**Product**
A pair of metal gearboxes, each with its own motor, to drive the left and right tracks of a 1/16 radio-controlled tank.

**Who needs it**
Hobbyists with heavy tanks who want a stronger drive that drops into the plastic hull. The tank steers by the difference in track speed.

**Targets**
- 20,000 sets a year
- Tank weight up to 50 N, sprocket radius 25 mm
- Free speed at least 0.7 m/s, both ways
- Pull at each track: at least 10 N steady, and 50 N for starts of under a second
- Survives a 150 N upward knock on a sprocket, and 50 N along its shaft either way
- Set no heavier than 600 g
- A motor can be changed with hand tools

**Fit in the hull**
- Output shafts in line, 12 mm above the flat hull floor, 157 mm over their tips
- Sprocket: 8 mm D-bore, flat 1 mm deep and 8.5 mm long, held by an M3 end screw
- Everything except shafts and leads within 110 mm across the hull, 95 mm fore and aft, 70 mm high
- Held by M3 screws from under the hull, which may stand up to 6 mm above its floor. The hull is drilled to our pattern.

**Supply**
- 7.4 V from two reversing channels on the tank's board
- Two-pole XH headers, 2.5 mm pitch, 3 A lasting. The board passes short peaks and cuts long ones.
- Motor noise must not upset the radio receiver

**Use**
Dry play, indoors and out.

**Making**
We make small metal drives for models. There is money for one set of gear tools, which must serve both sides. Assembly is by hand, with no shimming or matching of parts.

---

**What the tracks ask of a motor**

At a 25 mm sprocket, 10 N is 0.25 Nm and 50 N is 1.25 Nm. A 380-size brushed motor gives 13,000 rpm free at 7.4 V, 0.011 Nm running and 0.052 Nm stalled. I allow 90% a mesh and four meshes, so 0.66 overall.

- Speed: 13,000 rpm at 25 mm radius is 34 m/s, so 0.7 m/s allows at most 48:1.
- Starting pull: 1.25 / (0.052 × 0.66) needs at least 37:1.

I aim between them, at 42.2:1. That gives 308 rpm or 0.81 m/s, 0.30 Nm running (12 N) and 1.44 Nm at stall (58 N).

**Two long motors in a narrow hull**

Each motor is 37 mm long, and about 43 mm over its soldered terminals. Two gear units with their screw heads take 48 mm of the 110 mm width, which leaves 62 mm. Two motors end to end need 87 mm. One behind the other, with a shared gear train, the rear motor would bring the length to about 110 mm against 95 mm.

So the motors overlap, one high and one low. Both sides use the same gears on the same axle places, and only the motor swings round the first axle, 64 degrees up on the left and 64 degrees down on the right. The motor axes are then 30.2 mm apart in height, and the 27.7 mm cans clear each other by 2.5 mm. The inner plates stand 50 mm apart.

**An output shaft only 12 mm up**

The low shaft rules out a large wheel on it: above a 1.5 mm floor there is 10.5 mm of radius. I use 27 teeth of module 0.6, with a tip radius of 8.7 mm.

Three meshes look sufficient for 42:1, but a 13-tooth pinion would put the last axle only 12 mm from the output. The wheel beside that pinion must miss the output shaft, so it stops at about 30 teeth, and the whole ratio stays near 22:1.

A 37-tooth last driver moves that axle out to 19.2 mm. Its 49-tooth partner, 15.1 mm in tip radius, then clears the output gear's hub by 0.38 mm. This mesh gives back some reduction, which the other three make up:

| Mesh | Teeth |
|---|---|
| Motor to first | 10 : 46 |
| First to second | 15 : 50 |
| Second to third | 13 : 49 |
| Third to output | 37 : 27 |

The meshes lie in three planes within 20 mm. The teeth bear over 4.5 mm, at the output over 4.25 mm. The small pinions are shifted out by 0.3 module to thicken their roots, and their wheels in by as much.

**Wheel and pinion in one casting**

A hob needs run-out beside a pinion, and here only 0.6 mm separates the planes. Hobbed gears would have to be made as two pieces and joined. At 40,000 of each gear a year I die-cast wheel and pinion together in zinc and ream the bore. Webs are 2 mm thick.

Casting needs draft, 0.5 degrees on the teeth. Zinc gears that mesh taper opposite ways, so they bear across the face. The motor pinion is hobbed steel with straight teeth, so its mesh bears first at one end of the wheel. I accept that there, because the tooth force is only 0.052 / 0.003 = 17 N at stall.

The last mesh carries 2.19 Nm / 11.1 mm = 197 N at stall. I estimate 160 to 205 MPa at the roots of the last two meshes, against a yield of 230 to 270 MPa. Running stress scales down to about 43 MPa. A single stall stays under yield, but starts at 50 N reach up to 178 MPa, and zinc's fatigue strength is only about 50 MPa. Long hard pulling will wear these teeth and a jam at speed can break them. This stays open: tooth life and jam load must be worked out before release, and wider or steel gears or a slip clutch added if they fall short.

**A shaft that takes the knock**

The 150 N acts 27.7 mm outside the middle of the outer bush, and the bushes are 21.2 mm apart. The inner bush therefore sees 196 N and the outer one 346 N. The weakest section is the 5.5 mm gear seat beside the collar: 196 N × 18.25 mm / 16.3 mm³ = 219 MPa. A 0.8 mm fillet keeps the peak to an estimated 340 MPa, against about 500 MPa yield in cold-drawn C45 steel.

The shaft is turned from 10 mm bar, the size of its thrust collar. The collar stops it outward and a shoulder stops it inward, so the gear's press fit carries no thrust. All bushes in the plates are turned brass with their flanges toward the gears, so thrust seats them.

**Where the hull holds the box**

Each unit has two plates of DC01 steel, stamped, bent and zinc plated. The outer one, 1.5 mm thick, turns under the gears as a floor and runs on as a foot 14.5 mm past the inner plate. The inner one, 1.2 mm thick, stands on that floor with its own flange.

I could screw down only the foot, clear of the gears. But a knock tips the unit about the foot's inner edge with 150 N × 63.7 mm, and foot screws 6.7 mm from that edge would see about 1,400 N. Two more M3 holes close to the outer wall, 32.7 mm from the edge, bring this to about 290 N, or 420 N if the thin foot bends and the unit tips about the inner plate. The front one takes the larger share.

The flange and two M2 countersunk screws alone locate the inner plate. Two brass posts hold the plates apart at the top, and their spigots have 0.2 mm of play so that they don't fight the floor. Bush seats and screw holes are made after bending, in a jig, so bend error doesn't put the two plates' seats out of line.

**Axles**

Six steel axles, 3 mm nominal, are knurled into their gears and turn in the bushes. Torque passes through the casting, so an axle carries only bending. At stall its worst journal sees about 250 N on 3.4 mm of bush between chamfers, or 25 MPa.

**Leads and noise**

The motors, screws, capacitors, plugs and tie are bought. Leads are AWG 22, the thickest that the XH contacts crimp. They are gathered by one tie above and behind the right unit. A 100 nF capacitor runs from each terminal to the can. The motors face opposite ways and are wired alike, so the board drives them with opposite signs for straight running. One M3 hull screw travels on the low motor's can, held by its magnets.

**Building it, and changing a motor**

The inner plate gets its bushes, the motor with its pinion, and the posts. The second, first, third and output gears follow. The outer plate slides on with its floor under the flange. Floor screws go in first, because they locate the plates, then the outer post screws. In the hull the low unit goes in before the high one, whose foot slides about 8 mm under the low motor. Whether the hull's side openings let the shafts in that way has to be asked.

A motor must move 15 mm to draw its shaft out of the plate, and only about 7 mm lies behind it. So the units come out of the hull first, and the tie is cut. Two 5 mm holes in the right outer plate let a driver reach the low motor's screws. One of the high motor's screws lies only 0.95 mm outside its outer plate's edge. It needs a slim driver, or that plate comes off.

**Check against the brief**

- 20,000 sets, one set of gear tools: met; both sides share all gears.
- Free speed: met by calculation, 0.81 m/s both ways.
- Steady pull: met by calculation, 12 N at 2.5 A.
- Starting pull: 58 N by calculation. Tooth roots stay open, as said above, and are to be tested too. 50 N draws nearly 10 A, so the board must pass that briefly and cut it soon.
- 150 N knock: the shaft holds by calculation. The floor may yield locally at the front hull screw if the hull clamps it poorly; to be worked out and tested, with a thicker plate if it does.
- 50 N along the shaft: met, about 13 MPa on the smaller shoulder, where the brass yields at 120 MPa or more.
- Mass: met, about 540 g against 600: plates 195, motors 150, gears 108, output shafts 33, small parts 53.
- Room: met, 98.4 × 82 × 62.6 mm over plates and screw heads.
- Shafts: met, 12 mm up and 156.8 mm over the tips. The D-end and M3 thread are as given.
- Hull screws: met; 7 mm may enter without touching a gear.
- Radio noise: to be tested; if the capacitors aren't enough, chokes go into the leads.
- Dry use: not shown outdoors, as the gears are open to grit. Unless the buyer confirms that the hull keeps it out, the units need a cover.
- Motor change: met with hand tools, with the units out of the hull, if the new motor comes with its pinion and leads on; less handily on the left.
- No shimming: I estimate a worst stack of 0.22 mm within 0.3 mm of end float; to be tested on the first batch.

design.py (build123d, millimetres) builds the pieces and their assembly, and ends with product, the parts list, where each made piece names the folder of its shop programs. Part 1 of 2:

FILE: design.py
"""Paired track gearboxes for a 1/16 model tank: a high-motor unit on the left, a low-motor unit on the right."""

import math

from build123d import *


LEFT, RIGHT = -1, 1
NAME = {LEFT: "left", RIGHT: "right"}
ON_BASE = (Align.CENTER, Align.CENTER, Align.MIN)
ON_TOP = (Align.CENTER, Align.CENTER, Align.MAX)

# Fits
PLAY = 0.08  # running clearance, taken off the shaft; a bush closes by up to 0.03 as it is pressed in
GRIP = 0.04  # interference of a bush in its plate, added to the bush
AXLE_KNURL, SHAFT_KNURL = 0.06, 0.1  # by so much the finished crests exceed the gear's bore; knurls are drawn plain at their crests
FLOAT = 0.15  # end float at each end of a shaft
LEAD = 0.3  # lead-in chamfer
EDGE = 0.15  # broken edge

# Gear train: teeth and profile shift of each toothing
MODULE = 0.6
PRESSURE_ANGLE = 20
THINNING = 0.07  # each toothing's half of the backlash, at the middle of its face
ROOT_R = 0.38 * MODULE  # ISO 53 basic rack
SHIFT = 0.3
PINION = (10, SHIFT)
FIRST_WHEEL, FIRST_PINION = (46, -SHIFT), (15, SHIFT)
SECOND_WHEEL = (50, -SHIFT)
SECOND_PINION = (13, SHIFT)
THIRD_WHEEL, THIRD_PINION = (49, -SHIFT), (37, 0)
OUTPUT_WHEEL = (27, 0)
# From the output back to the motor: the axle, the next one, their two toothings
MESHES = [
    ("output", "third", OUTPUT_WHEEL, THIRD_PINION),
    ("third", "second", THIRD_WHEEL, SECOND_PINION),
    ("second", "first", SECOND_WHEEL, FIRST_PINION),
    ("first", "motor", FIRST_WHEEL, PINION),
]
MIDDLE_AXLES = ("first", "second", "third")
RATIO = math.prod(wheel[0] / pinion[0] for _, _, wheel, pinion in MESHES)

# Layout in side view (y, z): each axle lies at its centre distance and this slope from the one before
OUTPUT_AT = (0, 12)
SLOPES = {side: (22, 0, 43, -side * 64) for side in NAME}
POSTS = [(27, 39.5), (68, 33.5)]
FLAT_ANGLE = {LEFT: -55, RIGHT: 120}  # where the sprocket flat looks
MOTOR_CLOCK = {LEFT: 140, RIGHT: 220}  # where the motor's first terminal lies

# Frame
GAP = 50  # between the two inner plates
SPAN = 20  # between the plates of one unit
SHEET, BEND_R = 1.2, 0.8  # inner plate
OUTER_SHEET, OUTER_BEND_R = 1.5, 1  # outer plate, which carries the unit on the hull
WALL_FOOT = OUTER_SHEET + SHEET + BEND_R
FRONT, REAR = 4, 73  # ends of the floor
NOSE, NOSE_LOW, NOSE_HIGH = -9, 4.5, 24
NOSE_R, CHIN_R, CORNER_R, NOTCH_R = 3.5, 5, 1, 0.8
SHOULDER = 38  # top edge beside the hump
VALLEY = 37  # where the high motor seat begins to rise
EAR_R, HUMP_R = 4.5, 15
FOOT_WIDTH = 14.5
FLANGE_WIDTH = 10.5
# Each plate's section: the wall's inside, the way it is bent, the floor's underside and edge, sheet, bend radius
OUTER_SECTION = (SPAN, -1, 0, -SHEET - FOOT_WIDTH, OUTER_SHEET, OUTER_BEND_R)
INNER_SECTION = (0, 1, OUTER_SHEET, FLANGE_WIDTH, SHEET, BEND_R)
HULL_THREAD, HULL_PITCH = 3, 0.5  # four M3 screws a unit, from under the hull; each may enter 7 deep
FOOT_HOLES = [(-9, y) for y in (16, 38)]
ANCHOR_HOLES = [(17, y) for y in (9, 17)]  # hard by the outer wall, which a knock on the sprocket lifts
# The flange on the floor and two countersunk screws alone locate the inner plate; all seats and these holes are made after bending, from the faces that meet
FLOOR_HOLES = [(6.5, y) for y in (8.7, 57)]
DRIVER_HOLE = 5  # in the right outer plate, in line with the low motor's screws

# Posts and screws
POST_D = 4.8
SCREW_D, SCREW_PITCH, SCREW_L = 2.5, 0.45, 5
PILOT_HOLE, PILOT_PLAY, PILOT_L = 3.9, 0.2, 1  # loose spigots hold a post for its screws; the posts only space the plates
POST_THREAD, POST_DRILLED, POST_MOUTH = 6, 7.5, 0.1
HEADS = {2.5: (5.3, 1.5), 2.6: (4.5, 1.7), 3: (5.5, 2)}  # diameter and height: JIS B 1111 binding head, pan heads
SUNK_D, SUNK_PITCH, SUNK_L, SUNK_HEAD_D, SUNK_HEAD_H = 2, 0.4, 4, 3.8, 1.2  # floor screws, ISO 7046 M2 x 4
SUNK_MOUTH, SUNK_HOLE = SUNK_D + 2 * SUNK_HEAD_H, 2.4
LOOSE_SCREW_L, LOOSE_SCREW_X, LOOSE_SCREW_ANGLE = 6, 3.5, 215  # a hull screw clings to the low motor until the set is fitted

# Bushes: bore, seat diameter, seat length, flange diameter, flange thickness
LONG_BUSH = (3, 5, 3.7, 6.5, 2.5)  # axles, inner plate
SHORT_BUSH = (*LONG_BUSH[:2], 2.1, *LONG_BUSH[3:])  # axles, outer plate
INNER_BUSH = (4, 10, 4.8, 11.5, 3)
OUTER_BUSH = (8, 10, 2.1, 11.5, 1.5)

# Along the axles, from the inner plate outward: the faces of the three gear planes
FACE, STEP = 4.5, 0.6
INNER_PLANE = 2.9
MIDDLE_PLANE = INNER_PLANE + FACE + STEP
OUTER_PLANE = MIDDLE_PLANE + FACE
HUB_FROM, HUB_TO = LONG_BUSH[4] + FLOAT, SPAN - LONG_BUSH[4] - FLOAT
HUB_D = 5.4
RIM = 1.7  # under the tooth roots
WEB = 2
SINK = (FACE - WEB) / 2
TOOTH_DRAFT, HUB_DRAFT, WEB_DRAFT = 0.5, 1.5, 5
CAST_R = 0.4
TOOTH_FOOT = [(0, 0.15), (0.06, 0.05), (0.25, 0)]  # height and spread of the blend between a pinion and its wheel

# Axle
AXLE_D = LONG_BUSH[0]
AXLE_L, AXLE_SEAT_L = 23, 13.5  # the knurled seat runs nearly the hub's whole length

# Output shaft; its end takes the tank's 8 mm D-bore sprocket and an M3 screw
SHAFT_D = OUTER_BUSH[0]
SHAFT_L = 57
SHAFT_FROM = -INNER_BUSH[2]
SEAT_D = 5.5  # the output gear's bore
COLLAR_D, COLLAR_T = 10, 1  # it runs against the outer bush and keeps the shaft in
COLLAR_TO = SPAN - OUTER_BUSH[4] - FLOAT
SEAT_FROM, SEAT_TO = INNER_BUSH[4] + FLOAT, COLLAR_TO - COLLAR_T
SEAT_R, JOURNAL_R = 0.8, 0.3  # fillets at the roots of the seat and of both journals
FLAT_L, FLAT_DEPTH = 8.5, 1
SHAFT_EDGE = 0.5
END_THREAD, END_PITCH, END_TAPPED, END_DRILLED = 3, 0.5, 7, 9.5
OUTPUT_HUB_D, OUTPUT_HUB_FROM = 7.4, 6.5
OUTPUT_PLANE = OUTER_PLANE + STEP
KNURL_FROM, KNURL_TO = OUTPUT_PLANE, SEAT_TO - SEAT_R  # under the solid wheel only; the thin hub slides on the plain pilot

# Motor, with the standard 380 face: boss 10, two M2.6 holes 16 apart, shaft 2.3
CAN_D, CAN_L, CAN_WALL = 27.7, 33.6, 0.9
CAN_BORE = CAN_D - 2 * CAN_WALL
MOTOR_L = 37
BOSS_D, BOSS_L, BOSS_PLAY = 10, 2.6, 0.1
MOUNT_PITCH, MOUNT_D, MOUNT_L, MOUNT_HOLE = 16, 2.6, 4, 2.8
MOUNT_ANGLE, MOUNT_TAPPED = 6, 2  # from the line of the terminals; a 3 mm driver passes the wheels to each screw
MOTOR_SHAFT_D, MOTOR_SHAFT_L = 2.3, 15
PINION_FROM, PINION_L, PINION_GRIP = 5, 7.5, 0.02  # pressed to a gauge on the ground shaft
PINION_BORE = MOTOR_SHAFT_D - PINION_GRIP
VENT_AT, VENT_L, VENT_W, VENT_R = -26, 11, 4.3, 1.5
LANCE_AT, LANCE_W = -7.7, 2.2
DIMPLE_AT, DIMPLE_ANGLE = -3.2, 33
DIMPLE_R, DIMPLE_DEPTH = 1.8, 0.6
SLOT_R, SLOT_L, SLOT_W, SLOT_ANGLES = 9, 7, 2.8, (50, 130, 230, 310)  # in the face
FACE_HOLE_R, FACE_HOLE_D = 10.5, 2.5
DENT_FROM, DENT_TO, DENT_DEPTH = -12, -22, 0.5  # opposite the lanced hole
KEY_W, KEY_L = 4.4, 2.3
CAP_WALL, CAP_EDGE, CAP_HOLE_R, CAP_HOLE_D, STAKE_W = 1.5, 0.6, 8.5, 2, 3
CAP_SLOT_R, CAP_SLOT_W, CAP_SLOT_FROM, CAP_SLOT_ARC = 7.2, 1.3, 122, 34
CAP_PIT_R, CAP_PIT_DEPTH, CAP_PIT_ANGLES = 10.5, 0.4, (23, 145, 205)
EARTH_AT, EARTH_L, EARTH_W = -28, 6, 3.4  # solder on the can and on the tags is drawn as part of the motor
TERMINAL_R, TERMINAL_W, TERMINAL_T, TERMINAL_END = 11.3, 2.8, 0.4, -43
BEAD_AT, BEAD_D = -41.8, 3.2
MOTOR_BUSH_D, MOTOR_BUSH_L, MOTOR_PLAY = 6, 2.8, 0.05
MAGNET_BORE, MAGNET_ARC, MAGNET_FROM, MAGNET_L = 19.4, 130, -23.5, 18
POLES, CORE_D, CORE_FROM, CORE_L = 5, 18.6, -22, 15
SLEEVE_D, CORE_HUB_D, POLE_W, SHOE_T, SHOE_GAP = 4, 6.5, 2.2, 1.1, 1.8
COIL_SECTIONS, COIL_END, TAIL_W = [(4, 5.2), (7.4, 6.9)], 2.8, 0.4
COMMUTATOR_D, COMMUTATOR_FROM, COMMUTATOR_L = 6.5, -33, 7
BRUSH_AT, BRUSH_W, BRUSH_TOP, LEAF_T = -29.5, 3, 7, 0.2

# Suppression capacitors: radius and angle of each disc on the end cap
DISC_D, DISC_T, DISC_AT, LEG_D = 4, 2.2, -39.3, 0.5
SOLDER_AT, SOLDER_D = -39, 2.2
DISCS = {1: (8, 24), -1: (9.5, 116)}

# Leads of AWG 22, the thickest that the contacts crimp; the plug mates with the tank's JST XH two-pole header, 2.5 mm pitch
WIRE_D = 1.8
PLUG_W, PLUG_T, PLUG_L, PLUG_PITCH, PLUG_COLLAR = 5.7, 4.1, 7.8, 2.5, 7.3
RIB_W, RIB_H, RIB_L, RIB_PITCH, PIN_HOLE = 0.8, 0.7, 6.3, 4.3, 1
CONTACT_W, CONTACT_T, CONTACT_FROM, CONTACT_L, PIN_W = 1.9, 2.4, 1, 6, 0.64
TIE_BORE, TIE_W, TIE_T, TIE_HEAD = 4.8, 2.5, 0.6, 3.4
TIE_PITCH = 1.9
TIE = Plane((28, 80, 59), x_dir=(0, 1, 0), z_dir=(2, 0, 3))
PLUGS = {LEFT: Plane((31, 55, 53), x_dir=(3, -2, 0), z_dir=(-2, -3, 0)), RIGHT: Plane((46, 68, 55), x_dir=(1, 0, 0), z_dir=(0, -1, 0))}
# Each wire: its motor, colour and terminal, the way to the tie, its place in the tie, the way on to the plug
WIRES = [
    (LEFT, "red", 1, [(21.5, 55.5, 69), (29, 58.5, 76.5), (34, 67, 77.5), (31.5, 76.5, 70)], (-1, 1), [(25, 81.5, 49), (26, 79.5, 41.5), (29.5, 74.5, 39), (33.5, 66, 44.5)]),
    (LEFT, "black", -1, [(21, 67.5, 53), (26, 59.5, 69.5), (33.5, 61.5, 76.5), (39.5, 66.5, 77), (42, 77.5, 67.5)], (-1, -1), [(27, 80, 49.5), (30, 76.5, 42.5), (35, 68.5, 42)]),
    (RIGHT, "red", 1, [(-21.5, 56.5, 20), (-19.5, 69, 27), (-9.5, 79, 29), (9, 81, 29.5), (22, 86.5, 34), (25, 88, 44)], (1, 1), [(33, 82.5, 64.5), (40, 82.5, 63.5), (44.5, 78, 58.5)]),
    (RIGHT, "black", -1, [(-18.5, 78, 27.5), (-11.5, 86.5, 40.5), (-1.5, 91.5, 43), (9, 97, 32.5), (19.5, 92.5, 30.5), (27, 88.5, 41.5)], (1, -1), [(34, 79.5, 65), (39.5, 77, 65.5), (46.5, 73, 57.5)]),
]

# Ratings of a motor at 7.4 V
VOLTS, FREE_RPM, RUNNING_NM, STALL_NM = 7.4, 13000, 0.011, 0.052
EFFICIENCY = 0.9 ** len(MESHES)
SPROCKET_R, TANK_N, KNOCK = 25, 50, 3  # the tank's sprocket and weight, and a knock as a multiple of it


def polar(radius, angle, about=(0, 0)):
    return about[0] + radius * math.cos(math.radians(angle)), about[1] + radius * math.sin(math.radians(angle))


def taper(length, angle):
    return length * math.tan(math.radians(angle))


def layout(side):
    """Each axle's place, and the angle of its first tooth at which all four meshes are in step."""
    at, phase = {"output": OUTPUT_AT}, {"output": 0}
    for (here, then, (wheel, _), (pinion, _)), slope in zip(MESHES, SLOPES[side]):
        at[then] = polar(MODULE * (wheel + pinion) / 2, slope, at[here])
        phase[then] = slope + 180 - (180 - (slope - phase[here]) * wheel) % 360 / pinion
    return at, phase


AXLES = {side: layout(side)[0] for side in NAME}
PHASE = {side: layout(side)[1] for side in NAME}
MOUNTS = {side: [polar(way * MOUNT_PITCH / 2, MOTOR_CLOCK[side] + side * MOUNT_ANGLE, AXLES[side]["motor"]) for way in (1, -1)] for side in NAME}


# ---------------------------------------------------------------- plates


def tangent(point, centre, radius):
    """Where a line from point touches the upper side of a circle that lies behind it."""
    slope = math.atan2(centre[1] - point[1], centre[0] - point[0]) + math.asin(radius / math.dist(point, centre))
    return polar(radius, math.degrees(slope) + 90, centre)


def wall_outline(high_seat=False):
    """A side plate above its bend: nose, an ear for the front post, and a hump that guards the first wheel or carries the high motor."""
    ear, seat = POSTS[0], AXLES[LEFT]["motor"]
    with BuildSketch() as wall:
        Polygon((FRONT, WALL_FOOT), (REAR, WALL_FOOT), (REAR, SHOULDER), (ear[0], SHOULDER), tangent((NOSE, NOSE_HIGH), ear, EAR_R),
                (NOSE, NOSE_HIGH), (NOSE, NOSE_LOW), (FRONT, NOSE_LOW), align=None)
        with Locations(ear):
            Circle(EAR_R)
        if high_seat:
            Polygon((VALLEY, SHOULDER), (REAR, SHOULDER), (REAR, seat[1]), tangent((VALLEY, SHOULDER), seat, REAR - seat[0]), align=None)
            with Locations(seat):
                Circle(REAR - seat[0])
        else:
            with Locations(AXLES[RIGHT]["first"]):
                Circle(HUMP_R)
            fillet(wall.vertices().sort_by_distance((REAR, SHOULDER))[0], NOSE_R)
        fillet([v for v in wall.vertices() if abs(v.Y - SHOULDER) < 0.01 and v.X < POSTS[1][0]], CORNER_R)
        fillet(wall.vertices().sort_by_distance((NOSE, NOSE_HIGH))[0], NOSE_R)
        fillet(wall.vertices().sort_by_distance((NOSE, NOSE_LOW))[0], CHIN_R)
        fillet(wall.vertices().sort_by_distance((FRONT, NOSE_LOW))[0], NOTCH_R)
    return wall.sketch


def seats(output_bush):
    """(place, diameter) of a plate's four reamed bush seats."""
    return [(AXLES[RIGHT][axle], LONG_BUSH[1]) for axle in MIDDLE_AXLES] + [(OUTPUT_AT, output_bush[1])]


def post_holes():
    return [(post, PILOT_HOLE) for post in POSTS]


def boss_hole(side):
    return [(AXLES[side]["motor"], BOSS_D + BOSS_PLAY)]


def mount_holes(side):
    return [(place, MOUNT_HOLE) for place in MOUNTS[side]]


def driver_holes(side):
    """The high motor's screws lie beyond the outer plate's edge and need none."""
    return [(place, DRIVER_HOLE) for place in MOUNTS[side] if side == RIGHT]


def angle_plate(outline, holes, face, way, floor, edge, sheet, radius):
    """A wall whose inside is at x = face, bent toward way into a floor whose underside is at z = floor and which ends at x = edge."""
    centre = (face + way * radius, floor + sheet + radius)
    with BuildPart() as plate:
        with BuildSketch(Plane.YZ.offset(face)):
            add(outline)
            if centre[1] < WALL_FOOT - 0.01:
                Polygon((FRONT, centre[1]), (REAR, centre[1]), (REAR, WALL_FOOT), (FRONT, WALL_FOOT), align=None)
            for place, d in holes:
                with Locations(place):
                    Circle(d / 2, mode=Mode.SUBTRACT)
        extrude(amount=-way * sheet)
        with BuildSketch(Plane.XZ.offset(-FRONT)):
            with Locations(centre):
                Circle(radius + sheet)
                Circle(radius, mode=Mode.SUBTRACT)
                Rectangle(2 * WALL_FOOT, 2 * WALL_FOOT, align=(Align.MAX if way > 0 else Align.MIN, Align.MAX), mode=Mode.INTERSECT)
        extrude(amount=FRONT - REAR)
        with BuildSketch(Plane.XY.offset(floor)):
            with Locations(((centre[0] + edge) / 2, (FRONT + REAR) / 2)):
                Rectangle(abs(edge - centre[0]), REAR - FRONT)
        extrude(amount=sheet)
    return plate.part


def outer_plate(side):
    """Outer wall, floor and mounting foot in one; the floor is flat on top, so that it slides under the inner plate."""
    with BuildPart() as plate:
        add(angle_plate(wall_outline(), seats(OUTER_BUSH) + post_holes() + driver_holes(side), *OUTER_SECTION))
        fillet(plate.edges().filter_by(Axis.Z).group_by(Axis.X)[0], CORNER_R)
        with Locations(*[Location((x, y, 0), (180, 0, 0)) for x, y in FOOT_HOLES + ANCHOR_HOLES]):
            CounterSinkHole(HULL_THREAD / 2, HULL_THREAD / 2 + EDGE, OUTER_SHEET, 90)
        with Locations(*[Location((x, y, 0), (180, 0, 0)) for x, y in FLOOR_HOLES]):
            CounterSinkHole(SUNK_HOLE / 2, SUNK_MOUTH / 2, OUTER_SHEET, 90)
        if side == LEFT:
            mirror(about=Plane.YZ, mode=Mode.REPLACE)
    return plate.part


def inner_plate(side):
    """Inner wall with the motor seat; its flange stands on the outer plate's floor."""
    with BuildPart() as plate:
        add(angle_plate(wall_outline(side == LEFT), seats(INNER_BUSH) + post_holes() + boss_hole(side) + mount_holes(side), *INNER_SECTION))
        fillet(plate.edges().filter_by(Axis.Z).group_by(Axis.X)[-1], CORNER_R)
        with Locations(*[Location((x, y, OUTER_SHEET), (180, 0, 0)) for x, y in FLOOR_HOLES]):
            CounterSinkHole(SUNK_D / 2, SUNK_D / 2 + EDGE, SHEET, 90)
        if side == LEFT:
            mirror(about=Plane.YZ, mode=Mode.REPLACE)
    return plate.part


def make_left_outer_plate():
    return outer_plate(LEFT)


def make_right_outer_plate():
    return outer_plate(RIGHT)


def make_left_inner_plate():
    return inner_plate(LEFT)


def make_right_inner_plate():
    return inner_plate(RIGHT)


# ---------------------------------------------------------------- turned pieces


def turned(points):
    """A solid of revolution about z from (radius, z) corners."""
    with BuildPart() as solid:
        with BuildSketch(Plane.XZ):
            Polygon(*points, align=None)
        revolve(axis=Axis.Z)
    return solid.part


def tapped_hole(d, pitch, tapped, drilled, mouth):
    """A blind tapped hole from z = 0 downward, with its countersink and the drill's point."""
    core = (d - pitch) / 2
    return turned([(0, 0), (d / 2 + mouth, 0), (d / 2, -mouth), (d / 2, -tapped), (core, -tapped), (core, -drilled), (0, -drilled - taper(core, 31))])


def make_post():
    with BuildPart() as post:
        with Locations((0, 0, -PILOT_L)):
            Cylinder((PILOT_HOLE - PILOT_PLAY) / 2, SPAN + 2 * PILOT_L, align=ON_BASE)
        chamfer(post.edges().filter_by(GeomType.CIRCLE), EDGE)
        Cylinder(POST_D / 2, SPAN, align=ON_BASE)
        with Locations((0, 0, SPAN + PILOT_L), Location((0, 0, -PILOT_L), (180, 0, 0))):
            add(tapped_hole(SCREW_D, SCREW_PITCH, POST_THREAD, POST_DRILLED, POST_MOUTH), mode=Mode.SUBTRACT)
    return post.part


def bush(bore, seat_d, seat_l, flange_d, flange_t):
    """A flanged bush; the flange bears on the plate at z = 0 and the seat points to -z."""
    with BuildPart() as part:
        Cylinder(flange_d / 2, flange_t, align=ON_BASE)
        Cylinder((seat_d + GRIP) / 2, seat_l, align=ON_TOP)
        chamfer(part.edges().group_by(Axis.Z)[0], LEAD)
        chamfer(part.edges().group_by(Axis.Z)[-1], EDGE)
        with Locations((0, 0, flange_t)):
            CounterSinkHole(bore / 2, bore / 2 + LEAD, counter_sink_angle=90)
    return part.part


def make_long_bush():
    return bush(*LONG_BUSH)


def make_short_bush():
    return bush(*SHORT_BUSH)


def make_inner_bush():
    return bush(*INNER_BUSH)


def make_outer_bush():
    return bush(*OUTER_BUSH)


def make_axle():
    """Two journals and a knurled gear seat, about its middle."""
    with BuildPart() as axle:
        Cylinder((AXLE_D - PLAY) / 2, AXLE_L)
        chamfer(axle.edges().filter_by(GeomType.CIRCLE), LEAD)
        Cylinder((AXLE_D + AXLE_KNURL) / 2, AXLE_SEAT_L)
    return axle.part


def make_output_shaft():
    """Journal, pilot, knurled gear seat, thrust collar, and the long sprocket end with its flat and tapped hole."""
    tip = SHAFT_FROM + SHAFT_L
    journal, pilot, body = ((bore - PLAY) / 2 for bore in (INNER_BUSH[0], SEAT_D, SHAFT_D))
    seat, collar = SEAT_D / 2, COLLAR_D / 2
    with BuildPart() as shaft:
        with BuildSketch(Plane.XZ) as section:
            Polygon((0, SHAFT_FROM), (journal, SHAFT_FROM), (journal, SEAT_FROM), (pilot, SEAT_FROM), (pilot, KNURL_FROM - EDGE), (seat, KNURL_FROM),
                    (seat, SEAT_TO), (collar, SEAT_TO), (collar, COLLAR_TO), (body, COLLAR_TO), (body, tip), (0, tip), align=None)
            for corner, radius in (((journal, SEAT_FROM), JOURNAL_R), ((seat, SEAT_TO), SEAT_R), ((body, COLLAR_TO), JOURNAL_R)):
                fillet(section.vertices().sort_by_distance(corner)[0], radius)
            for corner, edge in (((journal, SHAFT_FROM), LEAD), ((pilot, SEAT_FROM), EDGE), ((collar, SEAT_TO), EDGE), ((collar, COLLAR_TO), EDGE), ((body, tip), SHAFT_EDGE)):
                chamfer(section.vertices().sort_by_distance(corner)[0], edge)
        revolve(axis=Axis.Z)
        with Locations((0, 0, KNURL_FROM)):
            Cylinder((SEAT_D + SHAFT_KNURL) / 2, KNURL_TO - KNURL_FROM, align=ON_BASE)
        with Locations((0, 0, tip)):
            add(tapped_hole(END_THREAD, END_PITCH, END_TAPPED, END_DRILLED, LEAD), mode=Mode.SUBTRACT)
        with Locations((SHAFT_D / 2 - FLAT_DEPTH, 0, tip)):
            Box(SHAFT_D, SHAFT_D, FLAT_L, align=(Align.MIN, Align.CENTER, Align.MAX), mode=Mode.SUBTRACT)
    return shaft.part


# ---------------------------------------------------------------- gears


def tip_radius(toothing):
    return MODULE * (toothing[0] / 2 + 1 + toothing[1])


def root_radius(toothing):
    return MODULE * (toothing[0] / 2 - 1.25 + toothing[1])


def gear_outline(toothing, inset=0.0):
    """Involute teeth with rounded roots, the first on +x, drawn in all round by inset."""
    teeth, shift = toothing
    pressure = math.radians(PRESSURE_ANGLE)
    pitch_r = MODULE * teeth / 2
    base_r = pitch_r * math.cos(pressure)
    thickness = MODULE * (math.pi / 2 + 2 * shift * math.tan(pressure)) - THINNING
    # The centre of the rack's tip radius: so deep under the pitch line, so far beside the middle of the gap
    deep = pitch_r - root_radius(toothing) - ROOT_R
    aside = (math.pi * MODULE - thickness) / 2 - deep * math.tan(pressure) - ROOT_R / math.cos(pressure)

    def on_root(lean):
        roll = deep * math.tan(lean)
        x, y = roll + (ROOT_R + inset) * math.sin(lean), pitch_r - deep - (ROOT_R + inset) * math.cos(lean)
        return math.hypot(x, y), 180 / teeth - math.degrees(math.atan2(x, y) - (roll - aside) / pitch_r)

    def on_flank(r):
        roll = math.acos(base_r / r)
        return r, math.degrees(thickness / 2 / pitch_r + math.tan(pressure) - pressure - math.tan(roll) + roll - inset / base_r)

    half = [on_root(0), on_root(math.pi / 4), on_root(math.pi / 2 - pressure), on_flank(pitch_r + shift * MODULE), on_flank(tip_radius(toothing) - inset)]
    edges = []
    for k in range(teeth):
        rising, falling, following = ([polar(r, 360 * tooth / teeth + way * angle) for r, angle in half] for tooth, way in ((k, -1), (k, 1), (k + 1, -1)))
        falling.reverse()
        edges += [
            Edge.make_three_point_arc(*rising[:3]),
            Edge.make_three_point_arc(*rising[2:]),
            Edge.make_line(rising[-1], falling[0]),
            Edge.make_three_point_arc(*falling[:3]),
            Edge.make_three_point_arc(*falling[2:]),
            Edge.make_line(falling[-1], following[0]),
        ]
    return Wire(edges)


def cast_teeth(toothing, wide, narrow, on_wheel=False):
    """A toothed disc, drafted from the first height to the second. Cast teeth that mesh taper opposite ways, so that they bear across their whole face."""
    inset = taper(abs(narrow - wide) / 2, TOOTH_DRAFT)
    sections = [(wide + math.copysign(rise, narrow - wide), -inset - spread) for rise, spread in (TOOTH_FOOT if on_wheel else [(0, 0)])] + [(narrow, inset)]
    return Solid.make_loft([Pos(Z=z) * gear_outline(toothing, drawn_in) for z, drawn_in in sections], ruled=True)


def cast_hub(d, root, end):
    """A drafted hub of diameter d at its root."""
    return turned([(0, root), (d / 2, root), (d / 2 - taper(abs(end - root), HUB_DRAFT), end), (0, end)])


def cast_recess(inner, outer, mouth, floor):
    """The drafted ring that sinks a wheel's web from one face."""
    lean = taper(abs(floor - mouth), WEB_DRAFT)
    with BuildPart() as ring:
        with BuildSketch(Plane.XZ) as section:
            Polygon((inner, mouth), (outer, mouth), (outer - lean, floor), (inner + lean, floor), align=None)
            fillet([v for v in section.vertices() if abs(v.Y - floor) < 0.01], CAST_R)
        revolve(axis=Axis.Z)
    return ring.part


def cast_gear(solids, webs, bore, mouth, lead=LEAD):
    """Toothed discs and hubs as one casting, less its recesses (inner radius, toothing, mouth, floor), reamed from the outer end."""
    with BuildPart() as gear:
        add(solids)
        for inner, toothing, top, floor in webs:
            add(cast_recess(inner, root_radius(toothing) - RIM, top, floor), mode=Mode.SUBTRACT)
        with Locations((0, 0, mouth)):
            CounterSinkHole(bore / 2, bore / 2 + lead, SPAN, 90)
    return gear.part


def make_first_gear():
    """Parted at the wheel's outer face."""
    return cast_gear([
        cast_teeth(FIRST_WHEEL, OUTER_PLANE, MIDDLE_PLANE), cast_teeth(FIRST_PINION, MIDDLE_PLANE, INNER_PLANE, on_wheel=True),
        cast_hub(HUB_D, OUTER_PLANE, HUB_TO), cast_hub(HUB_D, INNER_PLANE, HUB_FROM),
    ], [
        (HUB_D / 2, FIRST_WHEEL, OUTER_PLANE, OUTER_PLANE - SINK),
        (tip_radius(FIRST_PINION) + STEP, FIRST_WHEEL, MIDDLE_PLANE, MIDDLE_PLANE + SINK),
    ], AXLE_D, HUB_TO)


def make_second_gear():
    """Parted at the wheel's inner face."""
    step = INNER_PLANE + FACE
    return cast_gear([
        cast_teeth(SECOND_WHEEL, INNER_PLANE, step), cast_teeth(SECOND_PINION, step, OUTER_PLANE, on_wheel=True),
        cast_hub(HUB_D, INNER_PLANE, HUB_FROM), cast_hub(HUB_D, OUTER_PLANE, HUB_TO),
    ], [
        (HUB_D / 2, SECOND_WHEEL, INNER_PLANE, INNER_PLANE + SINK),
        (tip_radius(SECOND_PINION) + STEP, SECOND_WHEEL, step, step - SINK),
    ], AXLE_D, HUB_TO)


def make_third_gear():
    """Parted between its two wheels."""
    return cast_gear([
        cast_teeth(THIRD_WHEEL, OUTER_PLANE, MIDDLE_PLANE), cast_teeth(THIRD_PINION, OUTER_PLANE, HUB_TO, on_wheel=True),
        cast_hub(HUB_D, MIDDLE_PLANE, HUB_FROM),
    ], [
        (HUB_D / 2, THIRD_WHEEL, MIDDLE_PLANE, OUTER_PLANE - WEB),
        (HUB_D / 2, THIRD_PINION, HUB_TO, OUTER_PLANE),
    ], AXLE_D, HUB_TO)


def make_output_gear():
    """Parted at its outer face, which is pressed home against the shaft's collar; the bore's mouth clears the fillet there."""
    return cast_gear([cast_teeth(OUTPUT_WHEEL, SEAT_TO, OUTPUT_PLANE), cast_hub(OUTPUT_HUB_D, OUTPUT_PLANE, OUTPUT_HUB_FROM)], [], SEAT_D, SEAT_TO, SEAT_R)


def make_pinion():
    with BuildPart() as pinion:
        with BuildSketch():
            add(Face(gear_outline(PINION)))
        extrude(amount=PINION_L)
        with Locations(Location((0, 0, 0), (180, 0, 0))):
            CounterSinkHole(PINION_BORE / 2, PINION_BORE / 2 + LEAD, counter_sink_angle=90)
    return pinion.part


# ---------------------------------------------------------------- the bought motor: face at z = 0, shaft toward +z, terminals on x


def make_motor_can():
    with BuildPart() as can:
        Cylinder(CAN_D / 2, CAN_L, align=ON_TOP)
        fillet(can.edges().group_by(Axis.Z)[-1], CAN_WALL)
        Cylinder(BOSS_D / 2, BOSS_L, align=ON_BASE)
        chamfer(can.edges().group_by(Axis.Z)[-1], LEAD)
        with Locations((0, 0, -CAN_WALL)):
            Cylinder(CAN_BORE / 2, CAN_L, align=ON_TOP, mode=Mode.SUBTRACT)
            Cylinder(MOTOR_BUSH_D / 2, MOTOR_BUSH_L, align=ON_BASE, mode=Mode.SUBTRACT)
        Cylinder(MOTOR_SHAFT_D, BOSS_L, align=ON_BASE, mode=Mode.SUBTRACT)
        with PolarLocations(MOUNT_PITCH / 2, 2, MOUNT_ANGLE):
            Cylinder(MOUNT_D / 2 + 0.6, MOUNT_TAPPED, align=ON_TOP)
            Hole(MOUNT_D / 2, MOUNT_TAPPED)
        # Cooling slots in the face and vents in line with the terminals
        with BuildSketch():
            with Locations(*[Location(polar(SLOT_R, MOUNT_ANGLE + a), MOUNT_ANGLE + a + 90) for a in SLOT_ANGLES]):
                SlotOverall(SLOT_L, SLOT_W)
            with Locations(polar(FACE_HOLE_R, MOUNT_ANGLE - 90)):
                Circle(FACE_HOLE_D / 2)
        extrude(amount=-CAN_WALL, mode=Mode.SUBTRACT)
        with BuildSketch(Plane.YZ):
            with Locations((0, VENT_AT)):
                RectangleRounded(VENT_L, VENT_W, VENT_R)
        extrude(amount=CAN_D, both=True, mode=Mode.SUBTRACT)
        # Dent, lanced hole and dimples that hold the magnets, notches that key the end cap
        with BuildSketch(Plane.XZ):
            Polygon((-CAN_D / 2, DENT_TO), (DENT_DEPTH - CAN_D / 2, DENT_FROM), (-CAN_D / 2, DENT_FROM + DENT_DEPTH),
                    (-CAN_D, DENT_FROM), (-CAN_D, DENT_TO), align=None)
        extrude(amount=CAN_D / 2, both=True, mode=Mode.SUBTRACT)
        with Locations((CAN_D / 2, 0, LANCE_AT)):
            Box(4 * CAN_WALL, LANCE_W, LANCE_W, mode=Mode.SUBTRACT)
        with Locations(*[(*polar(CAN_D / 2 + DIMPLE_R - DIMPLE_DEPTH, a + way * DIMPLE_ANGLE), DIMPLE_AT) for a in (90, 270) for way in (1, -1)]):
            Sphere(DIMPLE_R, mode=Mode.SUBTRACT)
        with Locations((0, 0, -CAN_L)):
            Box(KEY_W, 2 * CAN_D, KEY_L, align=ON_BASE, mode=Mode.SUBTRACT)
        # Solder spot for the capacitors' earth legs
        with BuildSketch(Plane.XZ.offset(CAN_WALL / 2 - CAN_D / 2)):
            with Locations((0, EARTH_AT)):
                SlotOverall(EARTH_L, EARTH_W, rotation=90)
        extrude(amount=-1.3, taper=20)
    return can.part


def make_motor_cap():
    with BuildPart() as cap:
        with Locations((0, 0, -MOTOR_L)):
            Cylinder(CAN_D / 2, MOTOR_L - CAN_L + KEY_L, align=ON_BASE)
            fillet(cap.edges().group_by(Axis.Z)[0], CAP_EDGE)
            Cylinder(BOSS_D / 2, BOSS_L, align=ON_TOP)
            fillet(cap.edges().group_by(Axis.Z)[0], CAP_EDGE)
        # Spigot with two keys
        with BuildSketch(Plane.XY.offset(-CAN_L)):
            Circle(CAN_D)
            Circle(CAN_BORE / 2, mode=Mode.SUBTRACT)
            Rectangle(KEY_W, 3 * CAN_D, mode=Mode.SUBTRACT)
        extrude(amount=KEY_L, mode=Mode.SUBTRACT)
        with Locations((0, 0, CAP_WALL - MOTOR_L)):
            Cylinder(TERMINAL_R + TERMINAL_T / 2, MOTOR_L, align=ON_BASE, mode=Mode.SUBTRACT)
            Cylinder(MOTOR_BUSH_D / 2, MOTOR_BUSH_L, align=ON_TOP, mode=Mode.SUBTRACT)
        with Locations((0, 0, -MOTOR_L)):
            Cylinder(MOTOR_SHAFT_D, 2 * BOSS_L, mode=Mode.SUBTRACT)
            with PolarLocations(TERMINAL_R, 2):
                Box(2, TERMINAL_W + 2, 0.8, align=ON_TOP)
                Box(TERMINAL_T, TERMINAL_W, 4 * CAN_WALL + CAN_L, mode=Mode.SUBTRACT)
            with PolarLocations(CAP_HOLE_R, 2, 65):
                Cylinder(CAP_HOLE_D / 2, 3 * CAP_WALL, mode=Mode.SUBTRACT)
            # Pockets where the can is staked over
            with PolarLocations(CAN_D / 2, 4, 45):
                Box(2 * CAN_WALL, STAKE_W, MOTOR_L - CAN_L - 1, align=ON_BASE, mode=Mode.SUBTRACT)
            with Locations(*[polar(CAP_PIT_R, a) for a in CAP_PIT_ANGLES]):
                Cylinder(CAP_HOLE_D / 2, CAP_PIT_DEPTH, align=ON_BASE, mode=Mode.SUBTRACT)
        # Two curved cooling slots round the boss
        with BuildSketch(Plane.XY.offset(-MOTOR_L)):
            for start in (CAP_SLOT_FROM, CAP_SLOT_FROM + 180):
                SlotArc(Edge.make_circle(CAP_SLOT_R, start_angle=start, end_angle=start + CAP_SLOT_ARC), CAP_SLOT_W)
        extrude(amount=CAP_WALL, dir=(0, 0, 1), mode=Mode.SUBTRACT)
    return cap.part


def make_motor_bush():
    with BuildPart() as part:
        Cylinder(MOTOR_BUSH_D / 2, MOTOR_BUSH_L, align=ON_BASE)
        Hole((MOTOR_SHAFT_D + MOTOR_PLAY) / 2)
    return part.part


def make_motor_magnet():
    with BuildPart() as magnet:
        with Locations((0, 0, MAGNET_FROM)):
            Cylinder(CAN_BORE / 2, MAGNET_L, MAGNET_ARC, rotation=(0, 0, 90 - MAGNET_ARC / 2), align=None)
            Cylinder(MAGNET_BORE / 2, MAGNET_L, align=ON_BASE, mode=Mode.SUBTRACT)
    return magnet.part


def make_motor_armature():
    """Shaft, thrust sleeves and the laminated core."""
    with BuildPart() as armature:
        with Locations((0, 0, MOTOR_SHAFT_L)):
            Cylinder(MOTOR_SHAFT_D / 2, MOTOR_SHAFT_L + MOTOR_L + BOSS_L, align=ON_TOP)
        chamfer(armature.edges().filter_by(GeomType.CIRCLE), LEAD)
        with Locations((0, 0, -CAN_WALL - FLOAT)):
            Cylinder(SLEEVE_D / 2, MOTOR_L - CAP_WALL - CAN_WALL - 2 * FLOAT, align=ON_TOP)
        with BuildSketch(Plane.XY.offset(CORE_FROM)):
            Circle(CORE_D / 2)
            Circle(CORE_D / 2 - SHOE_T, mode=Mode.SUBTRACT)
            with PolarLocations(CORE_D / 2, POLES, 180 / POLES):
                Rectangle(4 * SHOE_T, SHOE_GAP, mode=Mode.SUBTRACT)
            Circle(CORE_HUB_D / 2)
            with PolarLocations(0, POLES):
                Rectangle(CORE_D / 2 - SHOE_T / 2, POLE_W, align=(Align.MIN, Align.CENTER))
        extrude(amount=CORE_L)
    return armature.part


def make_motor_coil():
    """The winding of one pole, its two tails on neighbouring commutator bars."""
    with BuildPart() as coil:
        for radius, width in COIL_SECTIONS:
            with BuildSketch(Plane.YZ.offset(radius)):
                with Locations((0, CORE_FROM + CORE_L / 2)):
                    RectangleRounded(width, CORE_L + 2 * COIL_END, POLE_W)
        loft()
        with Locations((0, 0, CORE_FROM)):
            Box(CORE_D, POLE_W, CORE_L, align=ON_BASE, mode=Mode.SUBTRACT)
        bar, turns = (COMMUTATOR_D / 2 - TAIL_W, COMMUTATOR_FROM + COMMUTATOR_L), (COIL_SECTIONS[0][0] + 2 * TAIL_W, CORE_FROM - COIL_END + 2 * TAIL_W)
        with BuildSketch(Plane.XZ.offset(POLE_W / 2), Plane.XZ.offset(-POLE_W / 2)):
            Polygon((bar[0] - TAIL_W, bar[1]), bar, turns, (turns[0] - TAIL_W, turns[1]), align=None)
        extrude(amount=TAIL_W / 2, both=True)
    return coil.part


def make_motor_commutator():
    with BuildPart() as commutator:
        with BuildSketch(Plane.XY.offset(COMMUTATOR_FROM)):
            Circle(COMMUTATOR_D / 2)
            Circle(SLEEVE_D / 2, mode=Mode.SUBTRACT)
            with PolarLocations(COMMUTATOR_D / 2, POLES):
                Rectangle(1, 0.3, mode=Mode.SUBTRACT)
        extrude(amount=COMMUTATOR_L)
    return commutator.part


def make_motor_terminal():
    """Solder tag with its bead, and the leaf that carries a brush."""
    with BuildPart() as terminal:
        with Locations((TERMINAL_R, 0, TERMINAL_END)):
            Box(TERMINAL_T, TERMINAL_W, BRUSH_AT + BRUSH_W / 2 - TERMINAL_END, align=ON_BASE)
        with Locations((TERMINAL_R, 0, BEAD_AT)):
            Sphere(BEAD_D / 2)
        with BuildSketch(Plane.XY.offset(BRUSH_AT - BRUSH_W / 2)):
            heel = TERMINAL_R - TERMINAL_T / 2
            Polygon((heel, TERMINAL_W / 2 - 1.5 * LEAF_T), (heel, TERMINAL_W / 2), (2 * BRUSH_W, BRUSH_TOP + LEAF_T), (-BRUSH_W / 2, BRUSH_TOP + LEAF_T),
                    (-BRUSH_W / 2, BRUSH_TOP), (2 * BRUSH_W - LEAF_T / 2, BRUSH_TOP), align=None)
        extrude(amount=BRUSH_W, dir=(0, 0, 1))
    return terminal.part


def make_motor_brush():
    with BuildPart() as brush:
        with Locations((0, 0, BRUSH_AT)):
            Box(BRUSH_W, BRUSH_TOP, BRUSH_W, align=(Align.CENTER, Align.MIN, Align.CENTER))
            Cylinder(COMMUTATOR_D / 2, BRUSH_W, mode=Mode.SUBTRACT)
    return brush.part


def capacitor(way):
    """A ceramic disc on the end cap, one leg to the terminal on way x, the other to the solder spot on the can."""
    radius, angle = DISCS[way]
    disc = Plane(origin=(*polar(radius, angle), DISC_AT), x_dir=(*polar(1, angle + 90), 0), z_dir=(*polar(1, angle), 0))
    over = CAN_D / 2 + LEG_D
    near, far = (disc.origin + disc.x_dir * along * way for along in (-0.8, 0.8))
    tag = Plane((way * (TERMINAL_R - TERMINAL_T / 2), 0, SOLDER_AT), z_dir=(-way, 0, 0))
    to_terminal = [near, tag.origin + tag.z_dir * 1.6, tag.origin]
    to_can = [far, (way * 0.5, over, DISC_AT + 1), (way * 0.5, over, EARTH_AT - 2.6)]
    with BuildPart() as part:
        with Locations(disc):
            Cylinder(DISC_D / 2, DISC_T)
        fillet(part.edges().filter_by(GeomType.CIRCLE), DISC_T * 0.4)
        for corners in (to_terminal, to_can):
            with BuildLine() as leg:
                FilletPolyline(*corners, radius=LEG_D)
            with BuildSketch(Plane(leg.line @ 0, z_dir=leg.line % 0)):
                Circle(LEG_D / 2)
            sweep(path=leg.line)
        with Locations(tag):
            Cone(SOLDER_D / 2, LEG_D, LEG_D, align=ON_BASE)
    return part.part


def make_front_capacitor():
    return capacitor(1)


def make_back_capacitor():
    return capacitor(-1)


# ---------------------------------------------------------------- bought screws, plugs and tie


def cross_recess(d):
    """The recess of a cross-head screw, from z = 0 downward."""
    with BuildPart() as recess:
        Cone(0.15 * d, 0.55 * d, 0.5 * d, align=ON_TOP)
        with BuildSketch():
            Rectangle(2 * d, 0.25 * d)
            Rectangle(0.25 * d, 2 * d)
        extrude(amount=-d, mode=Mode.INTERSECT)
    return recess.part


def pan_screw(d, length):
    head_d, head_h = HEADS[d]
    with BuildPart() as screw:
        Cylinder(head_d / 2, head_h, align=ON_BASE)
        fillet(screw.edges().group_by(Axis.Z)[-1], head_h / 2)
        Cylinder(d / 2, length, align=ON_TOP)
        chamfer(screw.edges().group_by(Axis.Z)[0], LEAD)
        with Locations((0, 0, head_h)):
            add(cross_recess(d), mode=Mode.SUBTRACT)
    return screw.part


def make_post_screw():
    return pan_screw(SCREW_D, SCREW_L)


def make_motor_screw():
    return pan_screw(MOUNT_D, MOUNT_L)


def make_hull_screw():
    return pan_screw(HULL_THREAD, LOOSE_SCREW_L)


def make_floor_screw():
    with BuildPart() as screw:
        Cone(SUNK_D / 2, SUNK_MOUTH / 2, SUNK_HEAD_H, align=ON_TOP)
        Cylinder(SUNK_HEAD_D / 2, SUNK_HEAD_H, align=ON_TOP, mode=Mode.INTERSECT)
        Cylinder(SUNK_D / 2, SUNK_L, align=ON_TOP)
        chamfer(screw.edges().group_by(Axis.Z)[0], LEAD)
        add(cross_recess(SUNK_D), mode=Mode.SUBTRACT)
    return screw.part


def make_plug():
    """The wires enter at z = 0; two ribs key it in the header."""
    with BuildPart() as plug:
        Box(PLUG_W, PLUG_T, PLUG_L, align=ON_BASE)
        chamfer(plug.edges().group_by(Axis.Z)[-1], LEAD)
        Box(PLUG_COLLAR, PLUG_T, CONTACT_FROM, align=ON_BASE)
        with Locations((0, PLUG_T / 2, 0)), GridLocations(RIB_PITCH, 0, 2, 1):
            Box(RIB_W, 2 * RIB_H, RIB_L, align=ON_BASE)
        with GridLocations(PLUG_PITCH, 0, 2, 1):
            Box(CONTACT_W, CONTACT_T, CONTACT_FROM + CONTACT_L, align=ON_BASE, mode=Mode.SUBTRACT)
            Box(PIN_HOLE, PIN_HOLE, PLUG_L, align=ON_BASE, mode=Mode.SUBTRACT)
            with Locations((0, -PLUG_T / 2, PLUG_L / 2)):
                Box(PIN_HOLE, PLUG_T / 2, PLUG_L / 3, align=ON_BASE, mode=Mode.SUBTRACT)
    return plug.part


def make_contact():
    with BuildPart() as contact:
        with Locations((0, 0, CONTACT_FROM + CONTACT_L)):
            Box(CONTACT_W, CONTACT_T, CONTACT_L, align=ON_TOP)
            Box(PIN_W, PIN_W, CONTACT_L / 2, align=ON_TOP, mode=Mode.SUBTRACT)
    return contact.part


def make_tie():
    with BuildPart() as tie:
        Cylinder(TIE_BORE / 2 + TIE_T, TIE_W)
        with Locations(((TIE_BORE + TIE_HEAD) / 2, 0, 0)):
            Box(TIE_HEAD, TIE_HEAD, TIE_HEAD)
        Cylinder(TIE_BORE / 2, 2 * TIE_W, mode=Mode.SUBTRACT)
    return tie.part


# ---------------------------------------------------------------- places


def frame(side):
    """The origin of a unit: on the floor, in the gear-side face of its inner plate."""
    return Pos(side * (GAP / 2 + SHEET), 0, 0)


def across(side, place, out=0, angle=0):
    """At a place of the side view, so far out from the inner plate, with z pointing outward and x at that angle."""
    return frame(side) * Plane((side * out, *place), x_dir=(0, *polar(1, angle)), z_dir=(side, 0, 0)).location


def geared(side, axle, out=0):
    return across(side, AXLES[side][axle], out, PHASE[side][axle])


def motor(side):
    return across(side, AXLES[side]["motor"], -SHEET, MOTOR_CLOCK[side])


def loose_screw():
    """Its shank and the rim of its head lie against the lower front of the low motor's can."""
    radius = (CAN_D + HULL_THREAD) / 2
    place = polar(radius, LOOSE_SCREW_ANGLE, AXLES[RIGHT]["motor"])
    ahead = math.sqrt((CAN_D / 2) ** 2 - (radius - HEADS[HULL_THREAD][0] / 2) ** 2)
    return Plane((LOOSE_SCREW_X, *place), x_dir=(1, 0, 0), z_dir=(0, *polar(1, LOOSE_SCREW_ANGLE - 90))).location * Pos(Z=ahead)


def wire(side, colour, terminal, before, slot, after):
    """One wire, from the solder bead on its terminal through the tie into its crimp contact."""
    start = (motor(side) * Pos(terminal * TERMINAL_R, 0, BEAD_AT)).position
    tied = TIE.from_local_coords((slot[0] * TIE_PITCH / 2, slot[1] * TIE_PITCH / 2, 0))
    end = PLUGS[side].from_local_coords(((-1 if colour == "red" else 1) * PLUG_PITCH / 2, 0, CONTACT_FROM))
    points = [start, *map(Vector, before), tied, *map(Vector, after), end]
    chords = [(b - a).normalized() for a, b in zip(points, points[1:])]
    ways = [chords[0], *((a + b).normalized() for a, b in zip(chords, chords[1:])), PLUGS[side].z_dir]
    ways[len(before) + 1] = TIE.z_dir * side
    return {"d": WIRE_D, "finish": f"{colour} plastic", "through": [["frame", list(p), list(w)] for p, w in zip(points, ways)]}


# ---------------------------------------------------------------- how the copies of one unit belong together

FLIP = Rot(180, 0, 0)
MOTOR_FIXED = {"Motor can": 1, "Motor cap": 1, "Motor bush": 2, "Motor magnet": 2, "Motor terminal": 2, "Motor brush": 2}
MOTOR_TURNING = {"Motor armature": 1, "Motor coil": POLES, "Motor commutator": 1}


def copies(piece, side, each=1):
    """The names of a unit's copies of a piece; the left unit's come first."""
    return [f"{piece}-{(side == RIGHT) * each + k + 1}" for k in range(each)]


def one(piece, side):
    return copies(piece, side)[0]


def plate(which, side):
    return f"{NAME[side].title()} {which} plate-1"


def parts(counts, side):
    return [name for piece, each in counts.items() for name in copies(piece, side, each)]


def toothed(axle, side):
    return one("Pinion" if axle == "motor" else f"{axle.title()} gear", side)


def turning(side):
    """What turns as one on each of a unit's five axes."""
    found = {"output": [one("Output shaft", side)], "motor": parts(MOTOR_TURNING, side)}
    found |= {axle: [pin] for axle, pin in zip(MIDDLE_AXLES, copies("Axle", side, 3))}
    return {axle: [toothed(axle, side), *found[axle]] for axle in AXLES[side]}


def unit_joins(side):
    pressed = [(b, plate("inner", side)) for b in copies("Long bush", side, 3) + copies("Inner bush", side)]
    pressed += [(b, plate("outer", side)) for b in copies("Short bush", side, 3) + copies("Outer bush", side)]
    pressed += [group[:2] for group in turning(side).values()]
    discs = (one("Front capacitor", side), one("Back capacitor", side))
    soldered = [*zip(discs, copies("Motor terminal", side, 2)), *((disc, one("Motor can", side)) for disc in discs)]
    return [[*pair, "press"] for pair in pressed] + [[*pair, "solder"] for pair in soldered]


def unit_steps(side):
    """A unit is stacked up on its inner plate, its teeth greased and its bushes oiled, and closed by the outer one; the floor screws locate it, so they go in before the posts' outer screws."""
    name, out, back, spins = NAME[side], [side, 0, 0], [-side, 0, 0], turning(side)
    screws = copies("Post screw", side, 4)
    over_spot = [0, *polar(1, MOTOR_CLOCK[side] + side * 90)]

    def put(names, way, travel=25):
        return {"put": names, "from": way, "travel": travel}

    return [
        {"put": [plate("inner", side)]},
        put(copies("Long bush", side, 3) + copies("Inner bush", side), out),
        {"group": f"{name} motor", "steps": [
            {"put": parts(MOTOR_FIXED | MOTOR_TURNING, side)},
            put([one("Pinion", side)], out),
            put([one("Front capacitor", side)], over_spot),
            put([one("Back capacitor", side)], over_spot),
        ]},
        put([f"@{name} motor"], back, 30),
        put(copies("Motor screw", side, 2), out),
        put(copies("Post", side, 2), out),
        put(screws[:2], back, 10),
        *[step for axle in ("second", "first", "third", "output") for step in (
            {"group": f"{name} {axle}", "steps": [{"put": spins[axle][1:]}, put(spins[axle][:1], back, 30)]},
            put([f"@{name} {axle}"], out, 30),
        )],
        {"group": f"{name} outer wall", "steps": [{"put": [plate("outer", side)]}, put(copies("Short bush", side, 3) + copies("Outer bush", side), back)]},
        put([f"@{name} outer wall"], out, 75),
        put(copies("Floor screw", side, 2), [0, 0, -1], 10),
        put(screws[2:], out, 10),
    ]


def made(folder, material, finish):
    return {"folder": folder, "material": material, "finish": finish}


def motor_part(material, finish, grams):
    return {"bought": "permanent magnet brushed DC motor, 380 size, 7.4 V, 13000 rpm, 2.5 A running, 11 A stalled", "material": material, "finish": finish, "grams": grams}


def bought_screw(name, d, pitch, start, length, grams):
    return {"bought": name, "material": "steel", "finish": "zinc steel", "grams": grams,
            "threads": [{"male": True, "d": d, "pitch": pitch, "from": [0, 0, -start], "to": [0, 0, -length]}]}

if __name__ == "__main__":
    post, long_bush, short_bush = make_post(), make_long_bush(), make_short_bush()
    inner_bush, outer_bush = make_inner_bush(), make_outer_bush()
    axle, shaft, pinion = make_axle(), make_output_shaft(), make_pinion()
    first_gear, second_gear, third_gear, output_gear = make_first_gear(), make_second_gear(), make_third_gear(), make_output_gear()
    can, cap, motor_bush, magnet = make_motor_can(), make_motor_cap(), make_motor_bush(), make_motor_magnet()
    armature, coil, commutator = make_motor_armature(), make_motor_coil(), make_motor_commutator()
    terminal, brush = make_motor_terminal(), make_motor_brush()
    front_capacitor, back_capacitor = make_front_capacitor(), make_back_capacitor()
    post_screw, motor_screw, floor_screw = make_post_screw(), make_motor_screw(), make_floor_screw()
    plug, contact = make_plug(), make_contact()

    assembly = Compound(children=[
        frame(LEFT) * make_left_outer_plate(),  # Left outer plate-1
        frame(RIGHT) * make_right_outer_plate(),  # Right outer plate-1
        frame(LEFT) * make_left_inner_plate(),  # Left inner plate-1
        frame(RIGHT) * make_right_inner_plate(),  # Right inner plate-1
        *[across(s, p) * post for s in NAME for p in POSTS],  # Post
        *[across(s, p, out) * turn * post_screw for s in NAME for out, turn in ((-SHEET, FLIP), (SPAN + OUTER_SHEET, Rot())) for p in POSTS],  # Post screw
        *[frame(s) * Pos(s * x, y, 0) * FLIP * floor_screw for s in NAME for x, y in FLOOR_HOLES],  # Floor screw
        *[across(s, AXLES[s][a]) * long_bush for s in NAME for a in MIDDLE_AXLES],  # Long bush
        *[across(s, AXLES[s][a], SPAN) * FLIP * short_bush for s in NAME for a in MIDDLE_AXLES],  # Short bush
        *[across(s, OUTPUT_AT) * inner_bush for s in NAME],  # Inner bush
        *[across(s, OUTPUT_AT, SPAN) * FLIP * outer_bush for s in NAME],  # Outer bush
        *[geared(s, a, SPAN / 2) * axle for s in NAME for a in MIDDLE_AXLES],  # Axle
        *[geared(s, "first") * first_gear for s in NAME],  # First gear
        *[geared(s, "second") * second_gear for s in NAME],  # Second gear
        *[geared(s, "third") * third_gear for s in NAME],  # Third gear
        *[geared(s, "output") * output_gear for s in NAME],  # Output gear
        *[across(s, OUTPUT_AT, 0, FLAT_ANGLE[s]) * shaft for s in NAME],  # Output shaft
        *[geared(s, "motor", PINION_FROM) * pinion for s in NAME],  # Pinion
        *[motor(s) * can for s in NAME],  # Motor can
        *[motor(s) * cap for s in NAME],  # Motor cap
        *[motor(s) * Pos(Z=z) * motor_bush for s in NAME for z in (-CAN_WALL, CAP_WALL - MOTOR_L - MOTOR_BUSH_L)],  # Motor bush
        *[motor(s) * Rot(Z=a) * magnet for s in NAME for a in (0, 180)],  # Motor magnet
        *[motor(s) * Rot(Z=a) * terminal for s in NAME for a in (0, 180)],  # Motor terminal
        *[motor(s) * Rot(Z=a) * brush for s in NAME for a in (0, 180)],  # Motor brush
        *[motor(s) * armature for s in NAME],  # Motor armature
        *[motor(s) * Rot(Z=360 * k / POLES) * coil for s in NAME for k in range(POLES)],  # Motor coil
        *[motor(s) * commutator for s in NAME],  # Motor commutator
        *[across(s, p) * motor_screw for s in NAME for p in MOUNTS[s]],  # Motor screw
        *[motor(s) * front_capacitor for s in NAME],  # Front capacitor
        *[motor(s) * back_capacitor for s in NAME],  # Back capacitor
        *[PLUGS[s].location * plug for s in NAME],  # Plug
        *[PLUGS[s].location * Pos(X=way * PLUG_PITCH / 2) * contact for s in NAME for way in (-1, 1)],  # Contact
        TIE.location * Rot(Z=-45) * make_tie(),  # Tie-1
        loose_screw() * make_hull_screw(),  # Hull screw-1
    ])

    PLUG_NAME = "XH-pattern two-pole plug with crimp contacts, 3 A"
    CAPACITOR = {"bought": "ceramic disc capacitor 100 nF 50 V", "material": "ceramic", "finish": "#c8862e plastic", "grams": 0.1}
    TIPS = {s: [s * (GAP / 2 + SHEET + SHAFT_FROM + SHAFT_L - FLAT_L / 2), *OUTPUT_AT] for s in NAME}
    RATED, PEAK = (round(torque * RATIO * EFFICIENCY, 2) for torque in (RUNNING_NM, STALL_NM))

    product = {
        "name": "Paired metal track gearboxes for a 1/16 model tank",
        "yearly": 20000,
        "pieces": {
            "Left outer plate": made("left_outer_plate", "steel DC01", "zinc steel"),
            "Right outer plate": made("right_outer_plate", "steel DC01", "zinc steel"),
            "Left inner plate": made("left_inner_plate", "steel DC01", "zinc steel"),
            "Right inner plate": made("right_inner_plate", "steel DC01", "zinc steel"),
            "Post": made("post", "brass C360", "brass"),
            "Long bush": made("long_bush", "brass C360", "brass"),
            "Short bush": made("short_bush", "brass C360", "brass"),
            "Inner bush": made("inner_bush", "brass C360", "brass"),
            "Outer bush": made("outer_bush", "brass C360", "brass"),
            "Axle": made("axle", "bolt steel 23MnB4", "steel"),
            "First gear": made("first_gear", "zinc", "zinc"),
            "Second gear": made("second_gear", "zinc", "zinc"),
            "Third gear": made("third_gear", "zinc", "zinc"),
            "Output gear": made("output_gear", "zinc", "zinc"),
            "Output shaft": made("output_shaft", "steel C45", "brass"),
            "Pinion": made("pinion", "free-cutting steel 11SMnPb30", "steel"),
            "Motor can": motor_part("steel", "zinc steel", 23.5) | {"threads": [
                {"male": False, "d": MOUNT_D, "pitch": SCREW_PITCH, "from": [*place, 0], "to": [*place, -MOUNT_TAPPED]}
                for place in (polar(way * MOUNT_PITCH / 2, MOUNT_ANGLE) for way in (1, -1))]},
            "Motor cap": motor_part("PA6-GF30", "black plastic", 2.3),
            "Motor bush": motor_part("sintered bronze", "bronze", 0.5),
            "Motor magnet": motor_part("ferrite", "dark grey paint", 7.4),
            "Motor terminal": motor_part("brass", "tin", 0.4),
            "Motor brush": motor_part("carbon", "black plastic", 0.1),
            "Motor armature": motor_part("steel", "steel", 19),
            "Motor coil": motor_part("copper", "copper", 2.4),
            "Motor commutator": motor_part("copper", "copper", 1.2),
            "Front capacitor": CAPACITOR,
            "Back capacitor": CAPACITOR,
            "Post screw": bought_screw("cross binding head screw JIS B 1111 M2.5x5, pre-coated with thread lock", SCREW_D, SCREW_PITCH, 0, SCREW_L, 0.35),
            "Motor screw": bought_screw("cross pan head screw JIS B 1111 M2.6x4, pre-coated with thread lock", MOUNT_D, SCREW_PITCH, 0, MOUNT_L, 0.35),
            "Floor screw": bought_screw("cross countersunk screw ISO 7046 M2x4, pre-coated with thread lock", SUNK_D, SUNK_PITCH, SUNK_HEAD_H, SUNK_L, 0.1),
            "Hull screw": bought_screw("cross pan head screw JIS B 1111 M3x6", HULL_THREAD, HULL_PITCH, 0, LOOSE_SCREW_L, 0.6) | {"hosted": True},
            "Plug": {"bought": PLUG_NAME, "material": "PA6", "finish": "white plastic", "grams": 0.15},
            "Contact": {"bought": PLUG_NAME, "material": "brass", "finish": "tin", "grams": 0.06},
            "Tie": {"bought": "nylon cable tie 2.5 mm", "material": "PA6", "finish": "#e6dcc8 plastic", "grams": 0.1},
        },
        "part_of": "1/16 radio-controlled model tank",
        "stands": False,
        # Each outer plate lies on the hull's floor and is held by four M3 screws; the two by the outer wall take a knock on the sprocket
        "mounted": [plate("outer", s) for s in NAME],
        "bodies": {"frame": [plate("outer", s) for s in NAME]} | {f"{NAME[s]} {a}": group for s in NAME for a, group in turning(s).items()},
        "joins": unit_joins(LEFT) + unit_joins(RIGHT) + [["Hull screw-1", one("Motor can", RIGHT), "magnet"]],
        "joints": [{"name": f"{NAME[s]} {a}", "type": "hinge", "on": "frame", "moves": f"{NAME[s]} {a}", "at": list(across(s, place, SPAN / 2).position), "axis": [1, 0, 0]}
                   for s in NAME for a, place in AXLES[s].items()],
        "couples": [{"follows": f"{NAME[s]} {then}", "drive": f"{NAME[s]} {here}", "ratio": -wheel[0] / small[0], "between": [toothed(then, s), toothed(here, s)]}
                    for s in NAME for here, then, wheel, small in MESHES],
        "drives": [{"joint": f"{NAME[s]} output", "by": [one("Motor can", s), one("Motor armature", s)], "rated": RATED, "peak": PEAK, "speed": round(6 * FREE_RPM / RATIO), "brake": False}
                   for s in NAME],
        # Supply: the tank's 7.4 V pack, through its main switch and the two reversing channels of its receiver board; all in the host
        # Left channel: 7.4 V, 2.5 A running, 11 A stalled; Plug-1, red and black AWG 22 (0.33 mm2) wires, the high motor
        # Right channel: the same; Plug-2, the low motor. Both motors are wired alike and face opposite ways, so the channels have opposite signs for straight running
        # The tank's XH headers set the plug: 3 A lasting, which is 0.37 N m at a sprocket. The peak is for starts of under a second; current limit and fuse are on the host's board
        # A 100 nF capacitor leads from each terminal to the can. There is no brake, encoder or sensor; the host's main switch stops both drives
        "cables": [wire(*w) for w in WIRES],
